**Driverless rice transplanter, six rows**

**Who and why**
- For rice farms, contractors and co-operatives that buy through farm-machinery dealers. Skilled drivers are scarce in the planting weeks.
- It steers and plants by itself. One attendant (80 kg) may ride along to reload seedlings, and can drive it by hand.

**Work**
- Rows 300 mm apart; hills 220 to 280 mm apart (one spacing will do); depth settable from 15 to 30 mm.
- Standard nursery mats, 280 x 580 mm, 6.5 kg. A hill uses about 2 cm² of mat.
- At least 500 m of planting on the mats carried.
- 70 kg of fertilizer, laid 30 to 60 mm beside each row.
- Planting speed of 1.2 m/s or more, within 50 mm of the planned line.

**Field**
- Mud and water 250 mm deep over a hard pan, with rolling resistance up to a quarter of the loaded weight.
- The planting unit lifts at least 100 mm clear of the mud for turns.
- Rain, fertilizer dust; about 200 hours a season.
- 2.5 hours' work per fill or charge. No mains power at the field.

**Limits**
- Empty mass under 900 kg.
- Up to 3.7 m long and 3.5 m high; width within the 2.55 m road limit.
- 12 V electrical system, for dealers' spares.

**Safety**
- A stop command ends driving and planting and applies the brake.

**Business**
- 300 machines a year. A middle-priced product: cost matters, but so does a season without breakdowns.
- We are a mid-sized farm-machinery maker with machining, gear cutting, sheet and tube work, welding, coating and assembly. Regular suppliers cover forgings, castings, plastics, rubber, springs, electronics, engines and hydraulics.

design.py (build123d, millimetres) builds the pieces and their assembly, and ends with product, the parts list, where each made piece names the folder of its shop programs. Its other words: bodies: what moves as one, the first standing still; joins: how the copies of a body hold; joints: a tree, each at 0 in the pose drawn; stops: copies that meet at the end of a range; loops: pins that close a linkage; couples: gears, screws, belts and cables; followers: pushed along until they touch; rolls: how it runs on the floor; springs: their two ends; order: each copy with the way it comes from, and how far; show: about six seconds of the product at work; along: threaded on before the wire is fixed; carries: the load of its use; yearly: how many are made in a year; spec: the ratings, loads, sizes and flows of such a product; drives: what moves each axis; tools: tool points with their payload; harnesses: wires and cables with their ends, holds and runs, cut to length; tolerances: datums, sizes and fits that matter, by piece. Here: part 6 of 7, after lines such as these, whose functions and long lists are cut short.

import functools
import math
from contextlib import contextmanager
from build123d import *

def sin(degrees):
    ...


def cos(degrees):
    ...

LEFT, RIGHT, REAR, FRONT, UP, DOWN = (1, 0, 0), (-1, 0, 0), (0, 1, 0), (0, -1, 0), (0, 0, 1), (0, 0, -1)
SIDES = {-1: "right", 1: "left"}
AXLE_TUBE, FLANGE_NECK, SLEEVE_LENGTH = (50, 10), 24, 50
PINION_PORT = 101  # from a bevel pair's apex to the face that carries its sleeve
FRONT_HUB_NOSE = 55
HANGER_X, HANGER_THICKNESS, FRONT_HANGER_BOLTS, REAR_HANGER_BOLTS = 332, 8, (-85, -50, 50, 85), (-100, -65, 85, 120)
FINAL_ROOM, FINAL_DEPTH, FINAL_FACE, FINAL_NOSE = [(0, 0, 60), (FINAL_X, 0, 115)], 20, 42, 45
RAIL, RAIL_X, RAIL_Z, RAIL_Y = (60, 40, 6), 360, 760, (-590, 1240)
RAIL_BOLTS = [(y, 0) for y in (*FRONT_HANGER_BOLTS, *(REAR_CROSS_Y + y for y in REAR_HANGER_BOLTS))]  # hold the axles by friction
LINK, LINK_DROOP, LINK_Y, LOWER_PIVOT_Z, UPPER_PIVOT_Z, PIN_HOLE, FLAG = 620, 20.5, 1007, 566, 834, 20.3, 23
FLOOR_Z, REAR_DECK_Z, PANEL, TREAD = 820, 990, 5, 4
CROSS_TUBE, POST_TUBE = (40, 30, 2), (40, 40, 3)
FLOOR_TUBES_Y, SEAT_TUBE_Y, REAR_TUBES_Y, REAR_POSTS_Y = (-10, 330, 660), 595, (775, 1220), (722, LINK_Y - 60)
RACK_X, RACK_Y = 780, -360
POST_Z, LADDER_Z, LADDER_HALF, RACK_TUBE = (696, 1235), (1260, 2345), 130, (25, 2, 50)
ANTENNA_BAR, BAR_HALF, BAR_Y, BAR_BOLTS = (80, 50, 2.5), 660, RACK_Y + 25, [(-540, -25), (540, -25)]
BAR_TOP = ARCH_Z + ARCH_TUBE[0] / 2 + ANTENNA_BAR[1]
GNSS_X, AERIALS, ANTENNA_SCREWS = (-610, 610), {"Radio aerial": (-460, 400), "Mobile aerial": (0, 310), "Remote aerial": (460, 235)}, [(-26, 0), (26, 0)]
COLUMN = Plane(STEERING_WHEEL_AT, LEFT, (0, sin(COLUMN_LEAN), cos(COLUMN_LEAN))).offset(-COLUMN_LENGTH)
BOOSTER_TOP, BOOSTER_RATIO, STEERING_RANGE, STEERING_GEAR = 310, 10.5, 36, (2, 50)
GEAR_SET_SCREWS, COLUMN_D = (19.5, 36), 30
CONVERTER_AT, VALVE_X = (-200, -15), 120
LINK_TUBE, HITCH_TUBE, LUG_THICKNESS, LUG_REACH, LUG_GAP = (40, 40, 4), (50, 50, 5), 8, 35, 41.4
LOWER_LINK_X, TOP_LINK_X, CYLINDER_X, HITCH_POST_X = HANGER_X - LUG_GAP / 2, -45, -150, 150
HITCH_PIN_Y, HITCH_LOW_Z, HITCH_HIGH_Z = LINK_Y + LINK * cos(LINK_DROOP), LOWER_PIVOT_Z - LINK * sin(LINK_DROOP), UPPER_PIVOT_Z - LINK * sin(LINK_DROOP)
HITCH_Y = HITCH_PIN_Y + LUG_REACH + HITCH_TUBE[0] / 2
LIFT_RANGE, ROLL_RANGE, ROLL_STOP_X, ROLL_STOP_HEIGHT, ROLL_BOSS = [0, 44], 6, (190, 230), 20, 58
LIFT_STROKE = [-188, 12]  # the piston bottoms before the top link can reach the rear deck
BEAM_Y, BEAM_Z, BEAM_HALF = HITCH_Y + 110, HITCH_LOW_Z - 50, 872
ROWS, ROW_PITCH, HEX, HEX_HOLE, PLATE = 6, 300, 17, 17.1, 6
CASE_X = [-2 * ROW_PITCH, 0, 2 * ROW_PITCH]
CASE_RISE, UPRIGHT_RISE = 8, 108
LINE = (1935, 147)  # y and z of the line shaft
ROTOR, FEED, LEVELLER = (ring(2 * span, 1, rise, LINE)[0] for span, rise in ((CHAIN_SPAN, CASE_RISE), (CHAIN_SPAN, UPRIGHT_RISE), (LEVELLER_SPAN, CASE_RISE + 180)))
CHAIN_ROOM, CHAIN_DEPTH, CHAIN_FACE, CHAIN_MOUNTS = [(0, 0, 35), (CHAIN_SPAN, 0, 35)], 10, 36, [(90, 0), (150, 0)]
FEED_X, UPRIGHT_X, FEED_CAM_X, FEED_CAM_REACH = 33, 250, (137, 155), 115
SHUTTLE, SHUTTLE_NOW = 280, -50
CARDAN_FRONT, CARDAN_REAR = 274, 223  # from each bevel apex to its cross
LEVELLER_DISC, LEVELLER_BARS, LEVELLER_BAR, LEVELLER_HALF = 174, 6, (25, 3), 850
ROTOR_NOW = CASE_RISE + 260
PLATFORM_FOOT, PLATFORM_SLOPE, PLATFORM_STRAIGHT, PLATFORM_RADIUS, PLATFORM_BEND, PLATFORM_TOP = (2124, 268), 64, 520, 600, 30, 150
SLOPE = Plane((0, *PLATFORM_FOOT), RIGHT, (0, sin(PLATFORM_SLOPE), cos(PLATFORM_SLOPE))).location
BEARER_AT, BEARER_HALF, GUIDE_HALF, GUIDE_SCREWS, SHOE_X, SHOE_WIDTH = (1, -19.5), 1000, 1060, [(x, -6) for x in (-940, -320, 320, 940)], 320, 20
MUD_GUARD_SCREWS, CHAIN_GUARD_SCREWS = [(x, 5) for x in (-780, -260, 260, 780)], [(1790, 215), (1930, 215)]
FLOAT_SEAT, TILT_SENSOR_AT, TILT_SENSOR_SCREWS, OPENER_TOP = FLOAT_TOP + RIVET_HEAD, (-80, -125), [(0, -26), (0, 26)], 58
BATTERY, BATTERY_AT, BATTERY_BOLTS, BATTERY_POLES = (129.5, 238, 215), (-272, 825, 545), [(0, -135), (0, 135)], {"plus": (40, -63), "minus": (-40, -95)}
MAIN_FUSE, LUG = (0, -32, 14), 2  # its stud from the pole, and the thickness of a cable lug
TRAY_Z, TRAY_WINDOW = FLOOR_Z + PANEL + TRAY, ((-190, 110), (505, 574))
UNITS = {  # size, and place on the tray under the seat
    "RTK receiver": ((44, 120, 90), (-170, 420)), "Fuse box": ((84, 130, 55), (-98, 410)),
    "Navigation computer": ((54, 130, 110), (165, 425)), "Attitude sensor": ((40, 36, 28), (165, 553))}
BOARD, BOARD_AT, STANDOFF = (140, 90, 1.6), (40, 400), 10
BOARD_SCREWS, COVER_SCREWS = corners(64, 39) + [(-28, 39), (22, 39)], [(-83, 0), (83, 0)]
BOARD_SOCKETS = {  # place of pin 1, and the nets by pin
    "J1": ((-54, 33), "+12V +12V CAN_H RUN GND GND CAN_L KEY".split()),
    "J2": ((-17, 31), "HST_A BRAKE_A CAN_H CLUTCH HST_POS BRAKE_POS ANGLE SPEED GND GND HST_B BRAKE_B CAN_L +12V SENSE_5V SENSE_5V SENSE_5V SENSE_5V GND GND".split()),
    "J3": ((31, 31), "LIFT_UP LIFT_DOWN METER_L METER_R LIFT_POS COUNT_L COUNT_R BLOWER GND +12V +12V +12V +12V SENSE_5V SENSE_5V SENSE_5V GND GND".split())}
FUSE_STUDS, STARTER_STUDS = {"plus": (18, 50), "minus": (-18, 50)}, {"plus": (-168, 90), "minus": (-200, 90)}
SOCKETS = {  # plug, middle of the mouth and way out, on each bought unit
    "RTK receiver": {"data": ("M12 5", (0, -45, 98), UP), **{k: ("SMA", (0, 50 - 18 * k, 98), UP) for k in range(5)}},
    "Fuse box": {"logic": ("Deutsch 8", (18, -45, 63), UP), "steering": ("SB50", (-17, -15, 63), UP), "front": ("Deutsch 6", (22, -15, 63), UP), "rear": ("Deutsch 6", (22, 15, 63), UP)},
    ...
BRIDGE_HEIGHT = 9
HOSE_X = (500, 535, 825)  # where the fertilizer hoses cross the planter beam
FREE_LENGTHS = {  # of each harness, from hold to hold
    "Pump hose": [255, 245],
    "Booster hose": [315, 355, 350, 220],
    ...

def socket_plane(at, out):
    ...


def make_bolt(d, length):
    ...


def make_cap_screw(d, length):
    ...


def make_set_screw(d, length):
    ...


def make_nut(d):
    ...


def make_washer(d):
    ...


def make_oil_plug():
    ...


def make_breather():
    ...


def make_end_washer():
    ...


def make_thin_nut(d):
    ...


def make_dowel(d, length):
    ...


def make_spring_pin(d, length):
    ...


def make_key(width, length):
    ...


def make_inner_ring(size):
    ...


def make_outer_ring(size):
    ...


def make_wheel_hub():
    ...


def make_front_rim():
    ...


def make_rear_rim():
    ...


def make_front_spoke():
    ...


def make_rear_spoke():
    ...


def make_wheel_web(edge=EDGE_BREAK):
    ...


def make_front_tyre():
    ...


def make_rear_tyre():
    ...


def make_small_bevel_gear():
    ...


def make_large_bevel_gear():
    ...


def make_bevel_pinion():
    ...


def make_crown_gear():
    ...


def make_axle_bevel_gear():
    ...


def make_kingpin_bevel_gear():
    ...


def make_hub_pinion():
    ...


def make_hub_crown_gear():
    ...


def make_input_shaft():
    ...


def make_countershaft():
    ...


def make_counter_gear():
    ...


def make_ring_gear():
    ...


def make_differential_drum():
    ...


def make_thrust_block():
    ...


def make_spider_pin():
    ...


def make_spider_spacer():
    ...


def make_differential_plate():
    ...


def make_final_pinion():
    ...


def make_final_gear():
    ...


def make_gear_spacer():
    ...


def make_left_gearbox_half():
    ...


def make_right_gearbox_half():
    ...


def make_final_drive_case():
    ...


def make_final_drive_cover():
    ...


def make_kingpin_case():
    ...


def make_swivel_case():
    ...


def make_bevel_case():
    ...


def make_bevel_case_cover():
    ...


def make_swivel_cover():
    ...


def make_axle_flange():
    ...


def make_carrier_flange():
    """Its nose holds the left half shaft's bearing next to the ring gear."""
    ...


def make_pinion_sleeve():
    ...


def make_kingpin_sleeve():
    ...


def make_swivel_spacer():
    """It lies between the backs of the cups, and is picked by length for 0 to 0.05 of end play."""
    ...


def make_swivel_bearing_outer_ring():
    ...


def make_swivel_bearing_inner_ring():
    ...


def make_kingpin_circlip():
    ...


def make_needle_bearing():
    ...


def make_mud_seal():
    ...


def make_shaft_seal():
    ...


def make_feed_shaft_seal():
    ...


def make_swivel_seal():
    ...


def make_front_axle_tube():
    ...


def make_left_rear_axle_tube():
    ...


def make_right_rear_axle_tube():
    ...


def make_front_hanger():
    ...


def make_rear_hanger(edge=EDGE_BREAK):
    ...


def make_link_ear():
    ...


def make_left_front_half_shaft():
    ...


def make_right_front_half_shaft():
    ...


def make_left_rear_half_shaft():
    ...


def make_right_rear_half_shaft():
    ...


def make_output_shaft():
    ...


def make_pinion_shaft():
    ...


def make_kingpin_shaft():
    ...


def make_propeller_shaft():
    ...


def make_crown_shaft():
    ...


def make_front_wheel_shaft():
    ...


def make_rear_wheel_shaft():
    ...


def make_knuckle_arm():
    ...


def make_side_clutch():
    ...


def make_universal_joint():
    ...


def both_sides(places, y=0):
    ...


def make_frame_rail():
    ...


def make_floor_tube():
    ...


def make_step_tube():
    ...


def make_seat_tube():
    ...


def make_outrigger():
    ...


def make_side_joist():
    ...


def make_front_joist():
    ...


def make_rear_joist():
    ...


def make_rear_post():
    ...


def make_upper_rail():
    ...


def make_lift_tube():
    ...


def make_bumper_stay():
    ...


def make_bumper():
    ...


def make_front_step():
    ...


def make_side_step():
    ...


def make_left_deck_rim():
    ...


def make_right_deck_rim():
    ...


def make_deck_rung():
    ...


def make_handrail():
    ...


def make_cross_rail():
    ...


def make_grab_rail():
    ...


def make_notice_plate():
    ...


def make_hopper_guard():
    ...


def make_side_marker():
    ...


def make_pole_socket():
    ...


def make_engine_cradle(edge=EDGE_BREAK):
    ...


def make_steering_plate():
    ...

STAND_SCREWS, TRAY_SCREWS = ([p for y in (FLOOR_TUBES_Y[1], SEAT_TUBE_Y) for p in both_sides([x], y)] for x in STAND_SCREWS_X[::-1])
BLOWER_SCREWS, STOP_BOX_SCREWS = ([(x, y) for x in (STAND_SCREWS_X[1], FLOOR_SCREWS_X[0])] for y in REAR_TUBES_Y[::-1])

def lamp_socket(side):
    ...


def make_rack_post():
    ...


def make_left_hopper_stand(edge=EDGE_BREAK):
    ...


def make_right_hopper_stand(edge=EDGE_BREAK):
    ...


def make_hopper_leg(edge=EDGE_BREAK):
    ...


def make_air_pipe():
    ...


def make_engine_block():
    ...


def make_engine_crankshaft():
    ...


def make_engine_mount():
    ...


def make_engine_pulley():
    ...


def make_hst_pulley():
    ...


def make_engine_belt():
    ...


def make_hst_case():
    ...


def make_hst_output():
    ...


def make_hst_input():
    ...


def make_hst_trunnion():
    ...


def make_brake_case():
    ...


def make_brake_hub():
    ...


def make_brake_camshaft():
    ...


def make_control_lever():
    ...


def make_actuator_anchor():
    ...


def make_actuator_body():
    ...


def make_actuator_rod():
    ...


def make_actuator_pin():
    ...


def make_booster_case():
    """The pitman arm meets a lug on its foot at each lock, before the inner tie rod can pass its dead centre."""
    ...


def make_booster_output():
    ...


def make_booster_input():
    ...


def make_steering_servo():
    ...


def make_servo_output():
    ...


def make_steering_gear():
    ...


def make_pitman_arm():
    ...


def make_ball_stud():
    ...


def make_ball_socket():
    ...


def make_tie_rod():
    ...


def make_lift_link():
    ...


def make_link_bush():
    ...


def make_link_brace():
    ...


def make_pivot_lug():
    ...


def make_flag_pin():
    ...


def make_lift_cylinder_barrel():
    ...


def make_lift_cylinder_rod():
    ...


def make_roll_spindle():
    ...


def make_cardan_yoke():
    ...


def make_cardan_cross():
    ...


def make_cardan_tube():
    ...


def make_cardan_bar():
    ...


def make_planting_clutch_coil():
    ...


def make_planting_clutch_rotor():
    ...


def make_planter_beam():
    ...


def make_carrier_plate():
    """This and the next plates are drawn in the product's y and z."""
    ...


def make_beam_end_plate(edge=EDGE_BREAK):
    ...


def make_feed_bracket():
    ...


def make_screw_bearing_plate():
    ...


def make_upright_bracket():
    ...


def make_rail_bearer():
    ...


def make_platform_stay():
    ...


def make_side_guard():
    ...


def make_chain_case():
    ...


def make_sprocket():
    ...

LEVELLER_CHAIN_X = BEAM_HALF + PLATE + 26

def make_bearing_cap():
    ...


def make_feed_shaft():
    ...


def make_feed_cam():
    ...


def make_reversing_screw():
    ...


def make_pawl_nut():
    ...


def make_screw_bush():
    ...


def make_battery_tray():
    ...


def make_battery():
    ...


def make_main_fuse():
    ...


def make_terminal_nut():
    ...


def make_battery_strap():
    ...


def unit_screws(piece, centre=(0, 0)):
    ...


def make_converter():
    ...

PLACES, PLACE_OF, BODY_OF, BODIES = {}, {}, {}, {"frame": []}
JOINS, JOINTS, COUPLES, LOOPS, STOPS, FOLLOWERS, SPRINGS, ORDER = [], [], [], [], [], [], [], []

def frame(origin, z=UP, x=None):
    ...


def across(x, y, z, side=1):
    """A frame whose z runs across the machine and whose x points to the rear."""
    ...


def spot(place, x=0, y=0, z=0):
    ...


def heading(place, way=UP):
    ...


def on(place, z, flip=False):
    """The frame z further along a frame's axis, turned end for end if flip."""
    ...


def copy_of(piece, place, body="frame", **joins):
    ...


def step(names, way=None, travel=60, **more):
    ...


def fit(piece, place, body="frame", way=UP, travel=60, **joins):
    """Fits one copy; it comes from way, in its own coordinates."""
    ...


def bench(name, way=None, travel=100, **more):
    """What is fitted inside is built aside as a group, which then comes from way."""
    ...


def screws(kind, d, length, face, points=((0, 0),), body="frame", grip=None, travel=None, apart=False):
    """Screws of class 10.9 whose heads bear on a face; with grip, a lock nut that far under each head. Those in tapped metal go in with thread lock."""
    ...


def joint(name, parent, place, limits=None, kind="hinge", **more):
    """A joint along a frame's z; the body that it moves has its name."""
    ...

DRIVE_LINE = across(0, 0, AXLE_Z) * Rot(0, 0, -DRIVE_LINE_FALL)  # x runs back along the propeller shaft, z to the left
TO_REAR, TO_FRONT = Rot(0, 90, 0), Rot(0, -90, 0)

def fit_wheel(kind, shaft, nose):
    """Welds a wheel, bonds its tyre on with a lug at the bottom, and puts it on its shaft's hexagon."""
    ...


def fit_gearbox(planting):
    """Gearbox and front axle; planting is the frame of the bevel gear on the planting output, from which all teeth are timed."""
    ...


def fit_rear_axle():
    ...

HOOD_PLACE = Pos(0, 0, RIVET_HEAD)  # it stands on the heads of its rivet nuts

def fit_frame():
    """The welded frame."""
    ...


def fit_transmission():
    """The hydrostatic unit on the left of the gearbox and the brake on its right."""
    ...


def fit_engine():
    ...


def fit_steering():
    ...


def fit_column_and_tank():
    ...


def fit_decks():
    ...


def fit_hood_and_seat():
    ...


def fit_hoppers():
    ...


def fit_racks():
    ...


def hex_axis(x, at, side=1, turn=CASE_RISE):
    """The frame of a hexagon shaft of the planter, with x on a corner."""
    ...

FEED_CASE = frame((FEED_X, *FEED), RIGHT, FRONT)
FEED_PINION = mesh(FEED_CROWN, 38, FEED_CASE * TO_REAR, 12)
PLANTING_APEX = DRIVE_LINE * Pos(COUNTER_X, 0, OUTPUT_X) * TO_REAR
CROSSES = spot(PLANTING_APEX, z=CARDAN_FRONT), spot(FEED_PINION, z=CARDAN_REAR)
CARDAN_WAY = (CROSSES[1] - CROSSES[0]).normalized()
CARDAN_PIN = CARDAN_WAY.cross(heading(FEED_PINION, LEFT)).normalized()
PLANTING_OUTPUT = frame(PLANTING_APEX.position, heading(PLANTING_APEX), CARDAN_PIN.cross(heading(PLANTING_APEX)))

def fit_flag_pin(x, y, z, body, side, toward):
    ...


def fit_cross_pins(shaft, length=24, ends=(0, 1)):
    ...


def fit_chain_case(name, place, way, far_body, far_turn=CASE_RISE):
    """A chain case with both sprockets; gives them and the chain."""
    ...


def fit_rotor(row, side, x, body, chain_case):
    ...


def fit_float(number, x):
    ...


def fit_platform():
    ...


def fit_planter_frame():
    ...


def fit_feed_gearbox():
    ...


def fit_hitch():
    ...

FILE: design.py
def fit_planter():
    """Everything that hangs on the lift links."""
    for name, place in (("feed pinion", FEED_PINION), ("feed shaft", FEED_CASE), ("line shaft", across(0, *LINE)), ("leveller", across(0, *LEVELLER))):
        joint(name, "planter roll", place)
    joint("shuttle", "planter roll", across(0, *PLATFORM_FOOT), [-SHUTTLE / 2 - SHUTTLE_NOW, SHUTTLE / 2 - SHUTTLE_NOW], "slide")
    fit_planter_frame()
    fit_feed_gearbox()
    low, high, chain = fit_chain_case("upright chain case", hex_axis(UPRIGHT_X, LINE, 1, UPRIGHT_RISE), LEFT, "feed shaft")
    COUPLES.append({"follows": "line shaft", "drive": "feed shaft", "between": [low, high], "belt": chain})
    screws("Bolt", 8, 20, hex_axis(UPRIGHT_X - CHAIN_FACE - PLATE, LINE, -1, UPRIGHT_RISE), CHAIN_MOUNTS, "planter roll")
    for k, x in enumerate(CASE_X):
        body = joint(f"rotor pair {k + 1}", "planter roll", across(x, *ROTOR))
        near, far, chain = fit_chain_case(f"chain case {k + 1}", hex_axis(x, LINE), DOWN, body, ROTOR_NOW)
        COUPLES.append({"follows": body, "drive": "line shaft", "between": [far, near], "belt": chain})
        screws("Bolt", 8, 20, hex_axis(x + CHAIN_FACE + PLATE, LINE), CHAIN_MOUNTS, "planter roll")
        shaft = fit("Rotor shaft", hex_axis(x, ROTOR, 1, ROTOR_NOW), body, travel=180)
        for side, half in ((-1, "Chain case"), (1, "Chain case cover")):
            fit_rotor(2 * k + 1 + (side > 0), side, x, body, f"{half}-{k + 2}")
        fit_cross_pins(shaft, 32)
    fit("Mud guard", Pos(0, BEAM_Y, BEAM_Z - 25), "planter roll", DOWN)
    screws("Cap screw", 5, 8, frame((0, BEAM_Y, BEAM_Z - 26.5), DOWN, RIGHT), MUD_GUARD_SCREWS, "planter roll")
    axis = hex_axis(0, LEVELLER)
    with bench("leveller cage", DOWN, 150):
        bar = lambda k: axis * Rot(0, 0, 360 * k / LEVELLER_BARS) * Pos(LEVELLER_DISC / 2 - 17, 0)
        first = fit("Leveller bar", bar(0), "leveller")
        discs = [fit("Leveller disc", on(axis, share * (LEVELLER_HALF - 10)), "leveller", RIGHT, weld=first) for share in (-1, -1 / 3, 1 / 3, 1)]
        for k in range(1, LEVELLER_BARS):
            fit("Leveller bar", bar(k), "leveller", LEFT, weld=discs)
    wheels = []
    for piece, at, body in (("Line shaft", LINE, "line shaft"), ("Leveller shaft", LEVELLER, "leveller")):
        with bench(piece.lower(), RIGHT, 1900):
            shaft = fit(piece, hex_axis(0, at), body)
            if body == "leveller":
                fit("Hex bush", hex_axis(-BEAM_HALF - PLATE - 0.3, at, -1), body, press=shaft)
            fit_cross_pins(shaft, ends=[0])
        fit("Hex bush", hex_axis(BEAM_HALF + PLATE + 0.3, at), body, press=shaft)
        wheels.append(fit("Sprocket", hex_axis(LEVELLER_CHAIN_X, at), body))
        fit_cross_pins(shaft, ends=[1])
    chain = copy_of("Leveller chain", hex_axis(LEVELLER_CHAIN_X, LEVELLER), "planter roll")
    step(chain, in_place="wound")
    COUPLES.append({"follows": "leveller", "drive": "line shaft", "between": wheels[::-1], "belt": chain})
    fit("Chain guard", across(BEAM_HALF + PLATE, 0, 0), "planter roll")
    screws("Bolt", 6, 10, across(BEAM_HALF + PLATE + 1.5, 0, 0), CHAIN_GUARD_SCREWS, "planter roll")
    for k, x in enumerate(CASE_X):
        fit_float(k + 1, x)
    fit("Guide rail", SLOPE, "planter roll", travel=20)
    screws("Tapping screw", 4.8, 13, on(SLOPE, -0.4), GUIDE_SCREWS, "planter roll")
    fit_platform()
    fit_hitch()


def fit_implement():
    """Links, cylinder and planting shaft, and the planter on them."""
    droop = lambda x, z: frame((x, LINK_Y, z), LEFT, (0, cos(LINK_DROOP), -sin(LINK_DROOP)))
    joint("lift", "frame", droop(0, LOWER_PIVOT_Z), LIFT_RANGE)
    joint("hitch", "lift", across(0, HITCH_PIN_Y, HITCH_LOW_Z))
    joint("planter roll", "hitch", frame((0, HITCH_Y, BEAM_Z), FRONT), [-ROLL_RANGE, ROLL_RANGE], after={"lift": 15})
    joint("top link", "frame", droop(TOP_LINK_X, UPPER_PIVOT_Z))
    for body, z, places in (("lift", LOWER_PIVOT_Z, (-LOWER_LINK_X, LOWER_LINK_X)), ("top link", UPPER_PIVOT_Z, (TOP_LINK_X,))):
        with bench(body, (0, 1, 0.3)):
            brace = [fit("Link brace", droop(0, z) * Pos(0.55 * LINK, 0) * TO_REAR, body)] if len(places) > 1 else []
            links = [fit("Lift link", droop(x, z), body, (0, 0, math.copysign(1, x)), weld=brace) for x in places]
            for link in links:
                for x in (0, LINK):
                    fit("Link bush", PLACE_OF[link] * Pos(x, 0), body, press=link)
    eyes = Vector(CYLINDER_X, LINK_Y, UPPER_PIVOT_Z), Vector(CYLINDER_X, HITCH_PIN_Y, HITCH_LOW_Z)
    barrel, rod = (frame(eye, LEFT, eyes[1] - eyes[0]) for eye in eyes)
    joint("cylinder", "frame", barrel)
    joint("cylinder rod", "cylinder", rod * TO_REAR, LIFT_STROKE, "slide")
    step([copy_of("Lift cylinder barrel", barrel, "cylinder"), copy_of("Lift cylinder rod", rod, "cylinder rod")], REAR)
    for x, z, side in ((-LOWER_LINK_X, LOWER_PIVOT_Z, -1), (LOWER_LINK_X, LOWER_PIVOT_Z, 1), (TOP_LINK_X, UPPER_PIVOT_Z, 1), (CYLINDER_X, UPPER_PIVOT_Z, -1)):
        fit_flag_pin(x, LINK_Y, z, "frame", side, REAR if z == LOWER_PIVOT_Z else FRONT)
    end = PINION_PORT + SLEEVE_LENGTH
    rotor = copy_of("Planting clutch rotor", on(PLANTING_OUTPUT, end), "planting output", press="Output shaft-2")
    step([copy_of("Planting clutch coil", frame(spot(PLANTING_APEX, z=end), heading(PLANTING_APEX), heading(DRIVE_LINE, FRONT)), press="Pinion sleeve-2"), rotor], heading(PLANTING_APEX))
    front_pin, rear_pin = heading(PLANTING_OUTPUT, LEFT), heading(FEED_PINION, LEFT)
    joint("front cross", "planting output", frame(CROSSES[0], front_pin))
    joint("cardan tube", "front cross", frame(CROSSES[0], CARDAN_PIN))
    joint("cardan bar", "cardan tube", frame(CROSSES[1], CARDAN_WAY), [-20, 130], "slide")
    joint("rear cross", "cardan bar", frame(CROSSES[1], CARDAN_PIN))
    step([copy_of("Cardan yoke", on(PLANTING_OUTPUT, CARDAN_FRONT, True), "planting output", press=rotor),
          copy_of("Cardan cross", frame(CROSSES[0], front_pin.cross(CARDAN_PIN), front_pin), "front cross"),
          copy_of("Cardan tube", frame(CROSSES[0], CARDAN_WAY, CARDAN_PIN), "cardan tube"),
          copy_of("Cardan bar", frame(CROSSES[1], -CARDAN_WAY, CARDAN_PIN), "cardan bar"),
          copy_of("Cardan cross", frame(CROSSES[1], rear_pin.cross(CARDAN_PIN), rear_pin), "rear cross"),
          copy_of("Cardan yoke", on(FEED_PINION, CARDAN_REAR, True), "feed pinion", press="Pinion shaft-2")], path=[list(heading(PLANTING_APEX) * 32), [0, 1400, 60]])
    with bench("planter", REAR, 300):
        fit_planter()
    for x, z, side in ((-LOWER_LINK_X, HITCH_LOW_Z, -1), (LOWER_LINK_X, HITCH_LOW_Z, 1), (TOP_LINK_X, HITCH_HIGH_Z, 1), (CYLINDER_X, HITCH_LOW_Z, 1)):
        fit_flag_pin(x, HITCH_PIN_Y, z, "hitch", side, REAR)
    LOOPS.extend([{"between": ["top link", "hitch"], "at": [TOP_LINK_X, HITCH_PIN_Y, HITCH_HIGH_Z], "axis": LEFT},
                  {"between": ["cylinder rod", "hitch"], "at": list(eyes[1]), "axis": LEFT},
                  *[{"between": ["rear cross", "feed pinion"], "at": list(CROSSES[1] + rear_pin * side * 21.5), "axis": list(rear_pin)} for side in SIDES]])


HARNESSES, DECK_TUBES = [], dict(enumerate(["Floor tube-1", "Floor tube-2", "Step tube-1", "Step tube-2", "Floor tube-4"], 1))


def plug(copy, name):
    kind, at, out = SOCKETS[copy.rpartition("-")[0]][name]
    place = PLACE_OF[copy] * socket_plane(at, out).location
    return {"on": copy, "by": kind, "at": list(place.position), "out": list(heading(place)), "row": list(heading(place, LEFT)), "keyed": "numbered label"}


def lug(copy, at, z, out):
    return {"on": copy, "by": "ring M8", "at": list(spot(PLACE_OF[copy], *at, z)), "out": out, "row": UP}


def tie(copy, at, along):
    return {"tie": copy, "at": list(at), "along": list(along)}


def bridge(copy, foot, out, along, d):
    """A tie round a bundle of diameter d and a bridge, which is welded on with the rest of that copy's weldment."""
    name = copy_of("Tie bridge", frame(foot, out, along), BODY_OF[copy], weld=copy)
    steps = next(steps for steps in [ORDER, *(row.get("steps", []) for row in ORDER)] if any(copy in row.get("put", []) for row in steps))
    steps.insert(1 + next(k for k, row in enumerate(steps) if copy in row.get("put", [])), {"put": [name], "from": list(out), "travel": 15})
    return tie(name, spot(PLACE_OF[name], z=BRIDGE_HEIGHT + d / 2), along)


def wires(start, pins, end, size, amps):
    """Wires from pins of one end, given as {pin: net}, to the pins 1, 2, 3 of another."""
    colour = lambda net: "black" if net == "GND" else "red" if net[0] == "+" or net in ("KEY", "SENSE_5V") else "green" if net[-2:] in ("_B", "_L") else "yellow"
    return [[net, f"{start}.{pin}", f"{end}.{k}", f"{size} mm2 {colour(net)}", amps if k < 3 or size > 1 else 0.1] for k, (pin, net) in enumerate(pins.items(), 1)]


def board_wires(socket, pins, end, size=0.5, amps=0.1):
    return wires("board", {pin: BOARD_SOCKETS[socket][1][pin - 1] for pin in pins}, end, size, amps)


def harness(name, ends, holds, runs, cover=None, **contents):
    """Laid after the last step so far; each end and hold of a run is followed by its free length."""
    lengths = iter(FREE_LENGTHS.get(name, ()))
    runs = [[word for item in run[:-1] for word in ([item, next(lengths, 0)] if isinstance(item, str) else [list(item)])] + run[-1:] for run in runs]
    HARNESSES.append({"name": name, "after": ORDER[-1]["put"][0], "ends": ends, "holds": holds, "runs": [{"via": run, "cover": cover} if cover else run for run in runs], **contents})


def lead(name, start, end, way, **cable):
    """One cable or hose; way lists its points and ties."""
    holds = {f"t{k}": item for k, item in enumerate(way) if isinstance(item, dict)}
    harness(name, {"a": start, "b": end}, holds, [["a", *(f"t{k}" if isinstance(item, dict) else item for k, item in enumerate(way)), "b"]], cables=[{**cable, "from": "a", "to": "b"}])


def under_floor(number, x, d, along=FRONT):
    return bridge(DECK_TUBES[number], spot(PLACE_OF[DECK_TUBES[number]], x, 0, -CROSS_TUBE[1] / 2), DOWN, along, d)


def at_window(x, d, along=DOWN):
    return bridge("Seat tube-1", spot(PLACE_OF["Seat tube-1"], x, -CROSS_TUBE[0] / 2), FRONT, along, d)


def behind_tube(number, x, d, along):
    return bridge(DECK_TUBES[number], spot(PLACE_OF[DECK_TUBES[number]], x, CROSS_TUBE[0] / 2), REAR, along, d)


def over_lift_tube(x, d):
    return bridge("Lift tube-1", spot(PLACE_OF["Lift tube-1"], x, 0, HITCH_TUBE[1] / 2), UP, REAR, d)

def fit_hydraulics():
    valve, hose = frame((VALVE_X, REAR_POSTS_Y[1] - HITCH_TUBE[0] / 2, UPPER_PIVOT_Z), FRONT, LEFT), {"kind": "black hydraulic hose 11x6", "d": 11}
    fit("Lift valve", valve, way=REAR, travel=900)
    screws("Bolt", 8, 70, on(valve, 6), both_sides([48]), grip=HITCH_TUBE[0] + 6, apart=True)
    lead("Pump hose", plug("HST case-1", "pump"), plug("Booster case-1", "in"), [under_floor(1, 182, 11), (175, -115, 730)], **hose)
    lead("Booster hose", plug("Booster case-1", "out"), plug("Lift valve-1", "in"), [(210, -145, 715), *(under_floor(k, 215, 11, REAR) for k in (1, 2)), under_floor(3, 160, 11, REAR)], **hose)
    lead("Return hose", plug("Lift valve-1", "tank"), plug("HST case-1", "tank"), [under_floor(3, 120, 11), (180, 440, 690)], **hose)
    lead("Lift hose", plug("Lift valve-1", "ram"), plug("Lift cylinder barrel-1", "oil"), [(-200, 870, 885), over_lift_tube(-275, 11), (-280, 1025, 840)], **hose)


def fit_fertilizer_hoses():
    hose = {"kind": "grey spiral PVC hose 28x25", "d": 28}
    for side, hand in SIDES.items():
        for k, x in enumerate(HOSE_X):
            meter, opener = f"Meter housing-{(2, 3, 1)[k] + 3 * (side > 0)}", f"Opener-{4 + k if side > 0 else 3 - k}"
            mouth, foot = spot(PLACE_OF[meter], z=-85), spot(PLACE_OF[opener], z=OPENER_TOP)
            beam = bridge("Planter beam-1", (side * x, BEAM_Y, BEAM_Z + HITCH_TUBE[1] / 2), UP, REAR, 28)
            if k == 2:
                way = [(mouth.X, 960, 985), under_floor(5, side * 930, 28, REAR), (side * 880, 1480, 640), beam, (foot.X, 1970, 262)]
            else:
                way = [(side * 850, mouth.Y, 1020), (side * (x + 70), mouth.Y + 40, 1030), (side * x, 1190, 1075), behind_tube(5, side * x, 28, DOWN), (side * x, 1400, 560), beam,
                       (side * (x - 40), 1900, 345 - 30 * k), *[(side * 330, 1965, 310)] * (k == 0), (foot.X, 2045, 215)]
            lead(f"{hand.title()} fertilizer hose {k + 1}", {"on": meter, "by": "fitting", "at": list(mouth), "out": DOWN}, {"on": opener.replace("Opener", "Spring pin 3x30"), "by": "fitting", "at": list(foot), "out": UP}, way, **hose)


def fit_battery_cables():
    ends = {f"{name} {pole}": lug(copy, at, z, out) for name, copy, poles, z, out in (
        ("battery", "Battery-1", BATTERY_POLES, BATTERY[2], FRONT), ("starter", "Engine block-1", STARTER_STUDS, 110, REAR), ("fuses", "Fuse box-1", FUSE_STUDS, UNITS["Fuse box"][0][2], REAR)) for pole, at in poles.items()}
    ends["battery plus"] = lug("Main fuse-1", MAIN_FUSE[:2], MAIN_FUSE[2], FRONT)
    holds = {"rear": bridge("Seat tube-1", (BATTERY_AT[0], SEAT_TUBE_Y, FLOOR_Z - CROSS_TUBE[1]), DOWN, FRONT, 15),
             "middle": under_floor(2, BATTERY_AT[0], 15), "front": under_floor(1, BATTERY_AT[0], 15), "window": at_window(-105, 15, UP)}
    runs = [["rear", "middle", "front"], ["rear", (-215, 505, 755), (-125, 530, 745), "window"]]
    runs += [run for pole, (x, _) in STARTER_STUDS.items() for run in ([f"battery {pole}", "rear"], ["front", (x - 15, -200, 775), f"starter {pole}"], ["window", (FUSE_STUDS[pole][0] - 98, 545, 875), f"fuses {pole}"])]
    harness("Battery cables", ends, holds, runs, wires=[[net, f"battery {pole}.1", f"{load} {pole}.1", f"16 mm2 {colour}", amps] for pole, net, colour in (("plus", "+BATTERY", "red"), ("minus", "GND", "black")) for load, amps in (("starter", 30), ("fuses", 42))])  # lasting currents; cranking takes 100 A for seconds
    for name, end in ends.items():
        ways = {"battery": [[0, 0, 50], [-170 - end["at"][0], 0, 0], [0, 0, -900]], "starter": [[0, 0, 14], [0, 100, 0], [0, 0, -900]], "fuses": [[0, 0, 100]]}
        step(copy_of("Terminal nut", on(Pos(*end["at"]), LUG)), path=ways[name.split()[0]])


def fit_front_loom():
    column = COLUMN.location
    ends = {"board": {"board": "Controller board-1", "ref": "J2"}, "fuses": plug("Fuse box-1", "front"), "feed": plug("Fuse box-1", "steering"), "converter": plug("Converter-1", "in"),
            "speed control": plug("Actuator body-1", "supply"), "brake": plug("Actuator body-2", "supply"), "clutch": plug("Planting clutch coil-1", "supply"), "speed": plug("Brake case-1", "encoder"),
            "angle": plug("Booster case-1", "encoder"), "servo": plug("Steering servo-1", "bus"), "engine": plug("Engine block-1", "ignition"),
            **{f"{hand} lamp": {"on": f"{hand.title()} headlamp-1", "by": "Superseal 2", "at": list(spot(HOOD_PLACE * lamp_socket(side).location, z=-14)), "out": list(-lamp_socket(side).z_dir), "row": list(lamp_socket(side).x_dir)} for side, hand in SIDES.items()}}
    holds = {"tray": {"at": [-45, 557, 890], "along": DOWN}, "window": at_window(-45, 17), "middle": under_floor(2, -120, 12), "front": under_floor(1, -120, 8), "power": under_floor(2, -190, 13),
             "left": behind_tube(2, 270, 7, LEFT), "plate": tie("Column tube-1", spot(column, -COLUMN_D / 2 - 3, 0, 450), COLUMN.z_dir),
             **{name: tie("Column tube-1", spot(column, -COLUMN_D / 2 - 3, 0, z), COLUMN.z_dir) for name, z in (("foot", 565), ("column", 680), ("top", 800))}}
    runs = [["board", (20, 480, 960), "tray"], ["fuses", (-60, 470, 1020), "tray"], ["feed", (-100, 470, 1040), "tray"], ["tray", "window", (-70, 500, 735), "middle", "front", (-105, -115, 790), (-78, -140, 840), "plate", "foot", "column", "top"],
            ["window", (40, 480, 760), (170, 370, 803), "left", (319, 430, 720), "speed control"], ["middle", (-250, 270, 730), "brake"], ["middle", (30, 260, 730), "clutch"], ["middle", (-200, 160, 765), "speed"],
            ["window", (-150, 480, 730), "power", "converter"], ["front", (-115, -130, 700), (-130, -185, 570), "angle"], ["front", (-105, -150, 710), (-125, -255, 640), "servo"], ["front", (-135, -130, 790), (-150, -230, 795), "engine"],
            *(["top", (side * 50, -200, 1310), f"{hand} lamp"] for side, hand in SIDES.items())]
    harness("Front loom", ends, holds, runs, "braid", wires=[
        *board_wires("J2", (1, 11, 15, 5, 9), "speed control", 0.75, 2.5), *board_wires("J2", (2, 12, 16, 6, 10), "brake", 0.75, 2.5), *board_wires("J2", (14, 4), "clutch", 0.75, 2),
        *board_wires("J2", (17, 7, 19), "angle"), *board_wires("J2", (18, 8, 20), "speed"), *board_wires("J2", (3, 13), "servo"),
        *wires("feed", {1: "+STEERING", 2: "GND"}, "converter", 10, 30), *wires("fuses", {1: "+IGNITION", 2: "START"}, "engine", 0.75, 2),
        *wires("fuses", {3: "+LAMPS", 5: "GND"}, "left lamp", 0.5, 1), *wires("fuses", {4: "+LAMPS", 6: "GND"}, "right lamp", 0.5, 1)])
    harness("Servo supply", {"converter": plug("Converter-1", "out"), "servo": plug("Steering servo-1", "supply")}, {}, [["converter", (-140, -268, 715), "servo"]], "braid", wires=wires("converter", {1: "+24V", 2: "GND"}, "servo", 2.5, 16))


def fit_rear_loom():
    ends = {"board": {"board": "Controller board-1", "ref": "J3"}, "fuses": plug("Fuse box-1", "rear"), "up": plug("Lift valve-1", "up"), "down": plug("Lift valve-1", "down"), "height": plug("Lift cylinder barrel-1", "sensor"),
            "right meters": plug("Meter motor-1", "supply"), "left meters": plug("Meter motor-2", "supply"), "blower": plug("Blower-1", "supply"), "stop": plug("Stop button-1", "loop")}
    holds = {"window": at_window(40, 14), "floor": under_floor(3, 20, 14, REAR), "deck": under_floor(4, 0, 13, REAR), "lift": over_lift_tube(CYLINDER_X, 5),
             **{f"{hand} {k}": behind_tube(4, side * x, 10 if side > 0 and k < 3 else 7, (side, 0, 0)) for side, hand in SIDES.items() for k, x in enumerate((180, 410, 830), 1)}}
    runs = [["board", (70, 490, 930), "window"], ["fuses", (-20, 470, 990), (35, 550, 930), "window"], ["window", (32, 590, 762), "floor", (10, 715, 860), "deck"],
            ["floor", (150, 760, 850), "up"], ["floor", "down"], ["deck", (-120, 870, 920), "lift", (CYLINDER_X, 1080, 930), "height"],
            *(["deck", (side * 70, 835, 955), f"{hand} 1", f"{hand} 2", f"{hand} 3", (side * 950, 805, 1005), f"{hand} meters"] for side, hand in SIDES.items()),
            ["left 2", (478, 855, 985), (470, 820, 1040), "stop"], ["left 2", (482, 866, 985), (495, 1040, 1140), "blower"]]
    harness("Rear loom", ends, holds, runs, "braid", wires=[
        *board_wires("J3", (10, 1), "up", 0.75, 1.4), *board_wires("J3", (11, 2), "down", 0.75, 1.4), *board_wires("J3", (14, 5, 9), "height"),
        *board_wires("J3", (12, 3, 15, 6, 17), "left meters", 0.75, 2.5), *board_wires("J3", (13, 4, 16, 7, 18), "right meters", 0.75, 2.5),
        *wires("fuses", {1: "+SWITCH", 2: "STOP", 5: "KEY_ON", 6: "KEY_START"}, "stop", 0.75, 0.5), *wires("fuses", {3: "+BLOWER", 4: "GND"}, "blower", 2, 10), ["BLOWER", "board.8", "blower.3", "0.5 mm2 white", 0.1]])


def data_lead(name, socket, unit, way):
    lead(name, plug("Navigation computer-1", socket), plug(unit, "data"), way, kind="4x0.34 screened PUR flex cable", d=5.2,
         cores=[["+12V", "1", "1", "brown", 0.5], ["TX>RX", "2", "2", "white", 0.1], ["GND", "3", "3", "blue", 0.5], ["RX>TX", "4", "4", "black", 0.1]])


def fit_float_lead():
    """Along the top link, and over the beam near the roll axis."""
    half, link = HITCH_TUBE[1] / 2, PLACE_OF["Lift link-3"]
    on_bar = lambda copy, x, out: bridge(copy, spot(PLACE_OF[copy], x, 0, out[2] * half), out, REAR, 5.2)
    data_lead("Float sensor lead", "float", "Float sensor-1", [
        (110, 480, 1050), (10, 550, 920), at_window(0, 5.2), (-15, 590, 755), under_floor(3, -40, 5.2, REAR), on_bar("Lift tube-1", -95, DOWN),
        bridge("Lift link-3", spot(link, LINK / 2, 0, -LINK_TUBE[0] / 2), RIGHT, heading(link, LEFT), 5.2), on_bar("Hitch top bar-1", -95, DOWN),
        (-105, 1690, 470), on_bar("Planter beam-1", -115, UP), (-90, 1930, 260)])


def fit_antenna_cables():
    antennas = sorted(((PLACE_OF[name].position.X, name) for name in ["GNSS antenna-1", "GNSS antenna-2", *(f"{piece}-1" for piece in AERIALS)]), reverse=True)
    back, leg = BAR_Y + ANTENNA_BAR[0] / 2 + 6, (RACK_TUBE[0] / 2 + 7.5 - RACK_X, RACK_Y + LADDER_HALF)
    ends = {name: plug(*socket) for k, (_, copy) in enumerate(antennas) for name, socket in ((f"antenna {k}", (copy, "feed")), (f"receiver {k}", ("RTK receiver-1", k)))}
    holds = {**{f"bar {k}": {"by": "tape", "on": "Antenna bar-1", "at": [x - 100, back - 3 * (k == 0), BAR_TOP - 22], "along": RIGHT} for k, (x, _) in enumerate(antennas[:4])},
             "drop": {"at": [-635, back + 10, 2620], "along": DOWN}, **{f"ladder {z}": tie("Rack ladder-1", (*leg, z), DOWN) for z in (2200, 1900, 1600, 1340)},
             "post": bridge("Rack post-1", (-RACK_X, RACK_Y - POST_TUBE[0] / 2, 900), FRONT, DOWN, 14), "outrigger": bridge("Outrigger-1", (-620, RACK_Y, FLOOR_Z - CROSS_TUBE[1]), DOWN, REAR, 14),
             "front": under_floor(1, -420, 14, REAR), "middle": under_floor(2, -420, 14, REAR), "window": at_window(-260, 14, LEFT), "tray": {"at": [-170, 560, 920], "along": UP}}
    trunk = list(holds)
    for after, point in (("ladder 1340", (-745, -385, 1080)), ("post", (-730, -435, 780)), ("middle", (-400, 520, 765))):
        trunk.insert(trunk.index(after) + 1, point)
    runs = [trunk, *([f"antenna {k}", (x - 30, back + 35, BAR_TOP - 5), trunk[k]] for k, (x, _) in enumerate(antennas)), *(["tray", (-170, 515 - 9 * k, 1000 + 15 * k), f"receiver {k}"] for k in range(len(antennas)))]
    harness("Antenna cables", ends, holds, runs, "tape", cables=[{"kind": "RG58 coax", "d": 5, "from": f"antenna {k}", "to": f"receiver {k}"} for k in range(len(antennas))])


def fit_battery():
    battery = Pos(*BATTERY_AT)
    step(copy_of("Battery", battery), path=[[0, -270, 0], [10, 0, 0], [0, 0, -600]])
    step(copy_of("Battery strap", battery), path=[[0, 0, 28], [110, 0, 0], [0, 0, -600]])
    screws("Bolt", 8, 16, on(battery, 2), BATTERY_BOLTS, grip=5, apart=True)
    pole = battery * Pos(*BATTERY_POLES["plus"], BATTERY[2])
    fit("Main fuse", pole, travel=16)
    fit("Terminal nut", on(pole, LUG), travel=14)
    converter = on(COLUMN.location * Pos(*CONVERTER_AT), BOOSTER_TOP, True)
    fit("Converter", converter, travel=400)
    screws("Cap screw", 5, 10, on(converter, 3), both_sides([58]), apart=True)


def fit_electronics():
    tray = Pos(0, 0, TRAY_Z)
    fit("Electronics tray", tray)
    screws("Tapping screw", 4.8, 16, tray, TRAY_SCREWS)
    for piece, (_, at) in UNITS.items():
        fit(piece, tray * Pos(*at))
        screws("Cap screw", 4, 8, on(tray, 3.5), unit_screws(piece, at))
    board = tray * Pos(*BOARD_AT)
    step([copy_of("Standoff", board * Pos(*p)) for p in BOARD_SCREWS], UP)
    fit("Controller board", on(board, STANDOFF))
    screws("Cap screw", 3, 6, on(board, STANDOFF + BOARD[2]), BOARD_SCREWS)
    fit("Controller cover", board)
    screws("Cap screw", 3, 6, on(board, 1.5), COVER_SCREWS)
    fit("Stop button", Pos(325, REAR_TUBES_Y[0], REAR_DECK_Z + PANEL))
    screws("Tapping screw", 4.8, 16, Pos(0, 0, REAR_DECK_Z + PANEL + 3), STOP_BOX_SCREWS)
    ends = {"board": {"board": "Controller board-1", "ref": "J1"}, "fuses": plug("Fuse box-1", "logic"), "computer": plug("Navigation computer-1", "bus")}
    harness("Controller supply", ends, {"fork": {"at": [-40, 365, 990], "along": LEFT}}, [["fuses", "fork"], ["fork", (0, 400, 965), "board"], ["fork", (110, 370, 1050), "computer"]], "braid", wires=[
        *[[net, f"board.{pin}", f"fuses.{k}", f"AWG16 {colour}", 7] for k, (pin, net, colour) in enumerate(((1, "+12V", "red"), (2, "+12V", "red"), (5, "GND", "black"), (6, "GND", "black")), 1)],
        ["KEY", "board.8", "fuses.5", "0.75 mm2 red", 3.3], ["RUN", "board.4", "fuses.6", "0.5 mm2 white", 0.2], *wires("fuses", {7: "KEY", 8: "GND"}, "computer", 0.75, 2.3),
        ["CAN_H", "board.3", "computer.3", "0.5 mm2 yellow", 0.1], ["CAN_L", "board.7", "computer.4", "0.5 mm2 green", 0.1]])
    for name, socket, unit, top in (("Receiver lead", "receiver", "RTK receiver-1", (0, 400, 1100)), ("Attitude sensor lead", "attitude", "Attitude sensor-1", (165, 505, 1035))):
        data_lead(name, socket, unit, [top])


fit_gearbox(PLANTING_OUTPUT)
fit_rear_axle()
fit_transmission()
with bench("welded frame", UP, 400):
    fit_frame()
for side in SIDES:
    screws("Bolt", 10, 65, frame((side * HANGER_X, 0, RAIL_Z), (-side, 0, 0), REAR), RAIL_BOLTS, grip=HANGER_THICKNESS + RAIL[1])
fit_steering()
fit_engine()
fit_battery()
for number in (1, 2):
    fit_wheel("Front", f"Front wheel shaft-{number}", FRONT_HUB_NOSE)
    fit_wheel("Rear", f"Rear wheel shaft-{number}", FINAL_NOSE)
fit_implement()
fit_hydraulics()
fit_decks()
fit_column_and_tank()
fit_hoppers()
fit_fertilizer_hoses()
fit_racks()
fit_electronics()
fit_battery_cables()
fit_front_loom()
fit_rear_loom()
fit_float_lead()
fit_antenna_cables()
fit_hood_and_seat()


if __name__ == "__main__":
    assembly = Compound(children=[
        *[place * make_right_gearbox_half() for place in PLACES["Right gearbox half"]],  # Right gearbox half
        *[place * make_dowel(6, 24) for place in PLACES["Dowel 6x24"]],  # Dowel 6x24
        *[place * make_front_axle_tube() for place in PLACES["Front axle tube"]],  # Front axle tube
        *[place * make_front_hanger() for place in PLACES["Front hanger"]],  # Front hanger
        *[place * make_axle_flange() for place in PLACES["Axle flange"]],  # Axle flange
        *[place * make_carrier_flange() for place in PLACES["Carrier flange"]],  # Carrier flange
        *[place * make_right_front_half_shaft() for place in PLACES["Right front half shaft"]],  # Right front half shaft
        *[place * make_shaft_seal() for place in PLACES["Shaft seal"]],  # Shaft seal
        *[place * make_inner_ring(6004) for place in PLACES["Bearing 6004 inner ring"]],  # Bearing 6004 inner ring
        *[place * make_outer_ring(6004) for place in PLACES["Bearing 6004 outer ring"]],  # Bearing 6004 outer ring
        *[place * make_key(6, 20) for place in PLACES["Key 6x6x20"]],  # Key 6x6x20
        *[place * make_bolt(8, 25) for place in PLACES["Bolt M8x25"]],  # Bolt M8x25
        *[place * make_differential_drum() for place in PLACES["Differential drum"]],  # Differential drum
        *[place * make_thrust_block() for place in PLACES["Thrust block"]],  # Thrust block
        *[place * make_spider_spacer() for place in PLACES["Spider spacer"]],  # Spider spacer
        *[place * make_small_bevel_gear() for place in PLACES["Small bevel gear"]],  # Small bevel gear
        *[place * make_spider_pin() for place in PLACES["Spider pin"]],  # Spider pin
        *[place * make_spring_pin(5, 32) for place in PLACES["Spring pin 5x32"]],  # Spring pin 5x32
        *[place * make_large_bevel_gear() for place in PLACES["Large bevel gear"]],  # Large bevel gear
        *[place * make_ring_gear() for place in PLACES["Ring gear"]],  # Ring gear
        *[place * make_differential_plate() for place in PLACES["Differential plate"]],  # Differential plate
        *[place * make_bolt(8, 120) for place in PLACES["Bolt M8x120"]],  # Bolt M8x120
        *[place * make_countershaft() for place in PLACES["Countershaft"]],  # Countershaft
        *[place * make_counter_gear() for place in PLACES["Counter gear"]],  # Counter gear
        *[place * make_input_shaft() for place in PLACES["Input shaft"]],  # Input shaft
        *[place * make_left_gearbox_half() for place in PLACES["Left gearbox half"]],  # Left gearbox half
        *[place * make_cap_screw(8, 25) for place in PLACES["Cap screw M8x25"]],  # Cap screw M8x25
        *[place * make_oil_plug() for place in PLACES["Oil plug"]],  # Oil plug
        *[place * make_breather() for place in PLACES["Breather"]],  # Breather
        *[place * make_left_front_half_shaft() for place in PLACES["Left front half shaft"]],  # Left front half shaft
        *[place * make_output_shaft() for place in PLACES["Output shaft"]],  # Output shaft
        *[place * make_pinion_sleeve() for place in PLACES["Pinion sleeve"]],  # Pinion sleeve
        *[place * make_axle_bevel_gear() for place in PLACES["Axle bevel gear"]],  # Axle bevel gear
        *[place * make_kingpin_case() for place in PLACES["Kingpin case"]],  # Kingpin case
        *[place * make_kingpin_sleeve() for place in PLACES["Kingpin sleeve"]],  # Kingpin sleeve
        *[place * make_needle_bearing() for place in PLACES["Needle bearing"]],  # Needle bearing
        *[place * make_swivel_seal() for place in PLACES["Swivel seal"]],  # Swivel seal
        *[place * make_swivel_bearing_inner_ring() for place in PLACES["Swivel bearing inner ring"]],  # Swivel bearing inner ring
        *[place * make_swivel_bearing_outer_ring() for place in PLACES["Swivel bearing outer ring"]],  # Swivel bearing outer ring
        *[place * make_swivel_spacer() for place in PLACES["Swivel spacer"]],  # Swivel spacer
        *[place * make_kingpin_circlip() for place in PLACES["Kingpin circlip"]],  # Kingpin circlip
        *[place * make_kingpin_shaft() for place in PLACES["Kingpin shaft"]],  # Kingpin shaft
        *[place * make_kingpin_bevel_gear() for place in PLACES["Kingpin bevel gear"]],  # Kingpin bevel gear
        *[place * make_hub_pinion() for place in PLACES["Hub pinion"]],  # Hub pinion
        *[place * make_swivel_case() for place in PLACES["Swivel case"]],  # Swivel case
        *[place * make_set_screw(8, 20) for place in PLACES["Set screw M8x20"]],  # Set screw M8x20
        *[place * make_front_wheel_shaft() for place in PLACES["Front wheel shaft"]],  # Front wheel shaft
        *[place * make_hub_crown_gear() for place in PLACES["Hub crown gear"]],  # Hub crown gear
        *[place * make_inner_ring(6206) for place in PLACES["Bearing 6206 inner ring"]],  # Bearing 6206 inner ring
        *[place * make_outer_ring(6206) for place in PLACES["Bearing 6206 outer ring"]],  # Bearing 6206 outer ring
        *[place * make_swivel_cover() for place in PLACES["Swivel cover"]],  # Swivel cover
        *[place * make_bolt(8, 20) for place in PLACES["Bolt M8x20"]],  # Bolt M8x20
        *[place * make_mud_seal() for place in PLACES["Mud seal"]],  # Mud seal
        *[place * make_universal_joint() for place in PLACES["Universal joint"]],  # Universal joint
        *[place * make_propeller_shaft() for place in PLACES["Propeller shaft"]],  # Propeller shaft
        *[place * make_bevel_case() for place in PLACES["Bevel case"]],  # Bevel case
        *[place * make_pinion_shaft() for place in PLACES["Pinion shaft"]],  # Pinion shaft
        *[place * make_bevel_pinion() for place in PLACES["Bevel pinion"]],  # Bevel pinion
        *[place * make_left_rear_axle_tube() for place in PLACES["Left rear axle tube"]],  # Left rear axle tube
        *[place * make_link_ear() for place in PLACES["Link ear"]],  # Link ear
        *[place * make_rear_hanger() for place in PLACES["Rear hanger"]],  # Rear hanger
        *[place * make_left_rear_half_shaft() for place in PLACES["Left rear half shaft"]],  # Left rear half shaft
        *[place * make_crown_shaft() for place in PLACES["Crown shaft"]],  # Crown shaft
        *[place * make_crown_gear() for place in PLACES["Crown gear"]],  # Crown gear
        *[place * make_side_clutch() for place in PLACES["Side clutch"]],  # Side clutch
        *[place * make_bevel_case_cover() for place in PLACES["Bevel case cover"]],  # Bevel case cover
        *[place * make_right_rear_axle_tube() for place in PLACES["Right rear axle tube"]],  # Right rear axle tube
        *[place * make_right_rear_half_shaft() for place in PLACES["Right rear half shaft"]],  # Right rear half shaft
        *[place * make_final_drive_case() for place in PLACES["Final drive case"]],  # Final drive case
        *[place * make_final_pinion() for place in PLACES["Final pinion"]],  # Final pinion
        *[place * make_rear_wheel_shaft() for place in PLACES["Rear wheel shaft"]],  # Rear wheel shaft
        *[place * make_final_gear() for place in PLACES["Final gear"]],  # Final gear
        *[place * make_gear_spacer() for place in PLACES["Gear spacer"]],  # Gear spacer
        *[place * make_final_drive_cover() for place in PLACES["Final drive cover"]],  # Final drive cover
        *[place * make_hst_case() for place in PLACES["HST case"]],  # HST case
        *[place * make_hst_output() for place in PLACES["HST output"]],  # HST output
        *[place * make_hst_trunnion() for place in PLACES["HST trunnion"]],  # HST trunnion
        *[place * make_hst_input() for place in PLACES["HST input"]],  # HST input
        *[place * make_brake_case() for place in PLACES["Brake case"]],  # Brake case
        *[place * make_brake_hub() for place in PLACES["Brake hub"]],  # Brake hub
        *[place * make_brake_camshaft() for place in PLACES["Brake camshaft"]],  # Brake camshaft
        *[place * make_hst_pulley() for place in PLACES["HST pulley"]],  # HST pulley
        *[place * make_end_washer() for place in PLACES["End washer"]],  # End washer
        *[place * make_bolt(8, 16) for place in PLACES["Bolt M8x16"]],  # Bolt M8x16
        *[place * make_floor_tube() for place in PLACES["Floor tube"]],  # Floor tube
        *[place * make_frame_rail() for place in PLACES["Frame rail"]],  # Frame rail
        *[place * make_step_tube() for place in PLACES["Step tube"]],  # Step tube
        *[place * make_seat_tube() for place in PLACES["Seat tube"]],  # Seat tube
        *[place * make_engine_cradle() for place in PLACES["Engine cradle"]],  # Engine cradle
        *[place * make_steering_plate() for place in PLACES["Steering plate"]],  # Steering plate
        *[place * make_battery_tray() for place in PLACES["Battery tray"]],  # Battery tray
        *[place * make_actuator_anchor() for place in PLACES["Actuator anchor"]],  # Actuator anchor
        *[place * make_outrigger() for place in PLACES["Outrigger"]],  # Outrigger
        *[place * make_side_joist() for place in PLACES["Side joist"]],  # Side joist
        *[place * make_front_joist() for place in PLACES["Front joist"]],  # Front joist
        *[place * make_rack_post() for place in PLACES["Rack post"]],  # Rack post
        *[place * make_bumper_stay() for place in PLACES["Bumper stay"]],  # Bumper stay
        *[place * make_rear_post() for place in PLACES["Rear post"]],  # Rear post
        *[place * make_upper_rail() for place in PLACES["Upper rail"]],  # Upper rail
        *[place * make_lift_tube() for place in PLACES["Lift tube"]],  # Lift tube
        *[place * make_pivot_lug() for place in PLACES["Pivot lug"]],  # Pivot lug
        *[place * make_rear_joist() for place in PLACES["Rear joist"]],  # Rear joist
        *[place * make_bumper() for place in PLACES["Bumper"]],  # Bumper
        *[place * make_pole_socket() for place in PLACES["Pole socket"]],  # Pole socket
        *[place * make_side_marker() for place in PLACES["Side marker"]],  # Side marker
        *[place * make_front_step() for place in PLACES["Front step"]],  # Front step
        *[place * make_right_deck_rim() for place in PLACES["Right deck rim"]],  # Right deck rim
        *[place * make_side_step() for place in PLACES["Side step"]],  # Side step
        *[place * make_deck_rung() for place in PLACES["Deck rung"]],  # Deck rung
        *[place * make_handrail() for place in PLACES["Handrail"]],  # Handrail
        *[place * make_grab_rail() for place in PLACES["Grab rail"]],  # Grab rail
        *[place * make_notice_plate() for place in PLACES["Notice plate"]],  # Notice plate
        *[place * make_hopper_guard() for place in PLACES["Hopper guard"]],  # Hopper guard
        *[place * make_left_deck_rim() for place in PLACES["Left deck rim"]],  # Left deck rim
        *[place * make_cross_rail() for place in PLACES["Cross rail"]],  # Cross rail
        *[place * make_air_pipe() for place in PLACES["Air pipe"]],  # Air pipe
        *[place * make_hopper_leg() for place in PLACES["Hopper leg"]],  # Hopper leg
        *[place * make_right_hopper_stand() for place in PLACES["Right hopper stand"]],  # Right hopper stand
        *[place * make_left_hopper_stand() for place in PLACES["Left hopper stand"]],  # Left hopper stand
        *[place * make_bolt(10, 65) for place in PLACES["Bolt M10x65"]],  # Bolt M10x65
        *[place * make_nut(10) for place in PLACES["Nut M10"]],  # Nut M10
        *[place * make_booster_output() for place in PLACES["Booster output"]],  # Booster output
        *[place * make_booster_input() for place in PLACES["Booster input"]],  # Booster input
        *[place * make_booster_case() for place in PLACES["Booster case"]],  # Booster case
        *[place * make_steering_servo() for place in PLACES["Steering servo"]],  # Steering servo
        *[place * make_servo_output() for place in PLACES["Servo output"]],  # Servo output
        *[place * make_cap_screw(5, 16) for place in PLACES["Cap screw M5x16"]],  # Cap screw M5x16
        *[place * make_steering_gear() for place in PLACES["Steering gear"]],  # Steering gear
        *[place * make_pitman_arm() for place in PLACES["Pitman arm"]],  # Pitman arm
        *[place * make_tie_rod() for place in PLACES["Tie rod"]],  # Tie rod
        *[place * make_thin_nut(14) for place in PLACES["Thin nut M14"]],  # Thin nut M14
        *[place * make_ball_socket() for place in PLACES["Ball socket"]],  # Ball socket
        *[place * make_ball_stud() for place in PLACES["Ball stud"]],  # Ball stud
        *[place * make_knuckle_arm() for place in PLACES["Knuckle arm"]],  # Knuckle arm
        *[place * make_engine_mount() for place in PLACES["Engine mount"]],  # Engine mount
        *[place * make_nut(8) for place in PLACES["Nut M8"]],  # Nut M8
        *[place * make_engine_block() for place in PLACES["Engine block"]],  # Engine block
        *[place * make_engine_crankshaft() for place in PLACES["Engine crankshaft"]],  # Engine crankshaft
        *[place * make_engine_pulley() for place in PLACES["Engine pulley"]],  # Engine pulley
        *[place * make_engine_belt() for place in PLACES["Engine belt"]],  # Engine belt
        *[place * make_control_lever() for place in PLACES["Control lever"]],  # Control lever
        *[place * make_actuator_body() for place in PLACES["Actuator body"]],  # Actuator body
        *[place * make_actuator_rod() for place in PLACES["Actuator rod"]],  # Actuator rod
        *[place * make_actuator_pin() for place in PLACES["Actuator pin"]],  # Actuator pin
        *[place * make_battery() for place in PLACES["Battery"]],  # Battery
        *[place * make_battery_strap() for place in PLACES["Battery strap"]],  # Battery strap
        *[place * make_main_fuse() for place in PLACES["Main fuse"]],  # Main fuse
        *[place * make_terminal_nut() for place in PLACES["Terminal nut"]],  # Terminal nut
        *[place * make_converter() for place in PLACES["Converter"]],  # Converter
        *[place * make_cap_screw(5, 10) for place in PLACES["Cap screw M5x10"]],  # Cap screw M5x10
        *[place * make_wheel_hub() for place in PLACES["Wheel hub"]],  # Wheel hub
        *[place * make_front_spoke() for place in PLACES["Front spoke"]],  # Front spoke
        *[place * make_front_rim() for place in PLACES["Front rim"]],  # Front rim
        *[place * make_front_tyre() for place in PLACES["Front tyre"]],  # Front tyre
        *[place * make_washer(20) for place in PLACES["Washer M20"]],  # Washer M20
        *[place * make_nut(20) for place in PLACES["Nut M20"]],  # Nut M20
        *[place * make_rear_spoke() for place in PLACES["Rear spoke"]],  # Rear spoke
        *[place * make_rear_rim() for place in PLACES["Rear rim"]],  # Rear rim
        *[place * make_wheel_web() for place in PLACES["Wheel web"]],  # Wheel web
        *[place * make_rear_tyre() for place in PLACES["Rear tyre"]],  # Rear tyre
        *[place * make_link_brace() for place in PLACES["Link brace"]],  # Link brace
        *[place * make_lift_link() for place in PLACES["Lift link"]],  # Lift link
        *[place * make_link_bush() for place in PLACES["Link bush"]],  # Link bush
        *[place * make_lift_cylinder_barrel() for place in PLACES["Lift cylinder barrel"]],  # Lift cylinder barrel
        *[place * make_lift_cylinder_rod() for place in PLACES["Lift cylinder rod"]],  # Lift cylinder rod
        *[place * make_flag_pin() for place in PLACES["Flag pin"]],  # Flag pin
        *[place * make_bolt(6, 12) for place in PLACES["Bolt M6x12"]],  # Bolt M6x12
        *[place * make_planting_clutch_rotor() for place in PLACES["Planting clutch rotor"]],  # Planting clutch rotor
        *[place * make_planting_clutch_coil() for place in PLACES["Planting clutch coil"]],  # Planting clutch coil
        *[place * make_cardan_yoke() for place in PLACES["Cardan yoke"]],  # Cardan yoke
        *[place * make_cardan_cross() for place in PLACES["Cardan cross"]],  # Cardan cross
        *[place * make_cardan_tube() for place in PLACES["Cardan tube"]],  # Cardan tube
        *[place * make_cardan_bar() for place in PLACES["Cardan bar"]],  # Cardan bar
        *[place * make_planter_beam() for place in PLACES["Planter beam"]],  # Planter beam
        *[place * make_roll_spindle() for place in PLACES["Roll spindle"]],  # Roll spindle
        *[place * make_carrier_plate() for place in PLACES["Carrier plate"]],  # Carrier plate
        *[place * make_beam_end_plate() for place in PLACES["Beam end plate"]],  # Beam end plate
        *[place * make_feed_bracket() for place in PLACES["Feed bracket"]],  # Feed bracket
        *[place * make_upright_bracket() for place in PLACES["Upright bracket"]],  # Upright bracket
        *[place * make_rail_bearer() for place in PLACES["Rail bearer"]],  # Rail bearer
        *[place * make_platform_stay() for place in PLACES["Platform stay"]],  # Platform stay
        *[place * make_side_guard() for place in PLACES["Side guard"]],  # Side guard
        *[place * make_feed_shaft() for place in PLACES["Feed shaft"]],  # Feed shaft
        *[place * make_bearing_cap() for place in PLACES["Bearing cap"]],  # Bearing cap
        *[place * make_feed_shaft_seal() for place in PLACES["Feed shaft seal"]],  # Feed shaft seal
        *[place * make_feed_cam() for place in PLACES["Feed cam"]],  # Feed cam
        *[place * make_reversing_screw() for place in PLACES["Reversing screw"]],  # Reversing screw
        *[place * make_pawl_nut() for place in PLACES["Pawl nut"]],  # Pawl nut
        *[place * make_bolt(8, 30) for place in PLACES["Bolt M8x30"]],  # Bolt M8x30
        *[place * make_screw_bearing_plate() for place in PLACES["Screw bearing plate"]],  # Screw bearing plate
        *[place * make_screw_bush() for place in PLACES["Screw bush"]],  # Screw bush
        *[place * make_chain_case() for place in PLACES["Chain case"]],  # Chain case
        *[place * make_dowel(6, 16) for place in PLACES["Dowel 6x16"]],  # Dowel 6x16
        *[place * make_sprocket() for place in PLACES["Sprocket"]],  # Sprocket
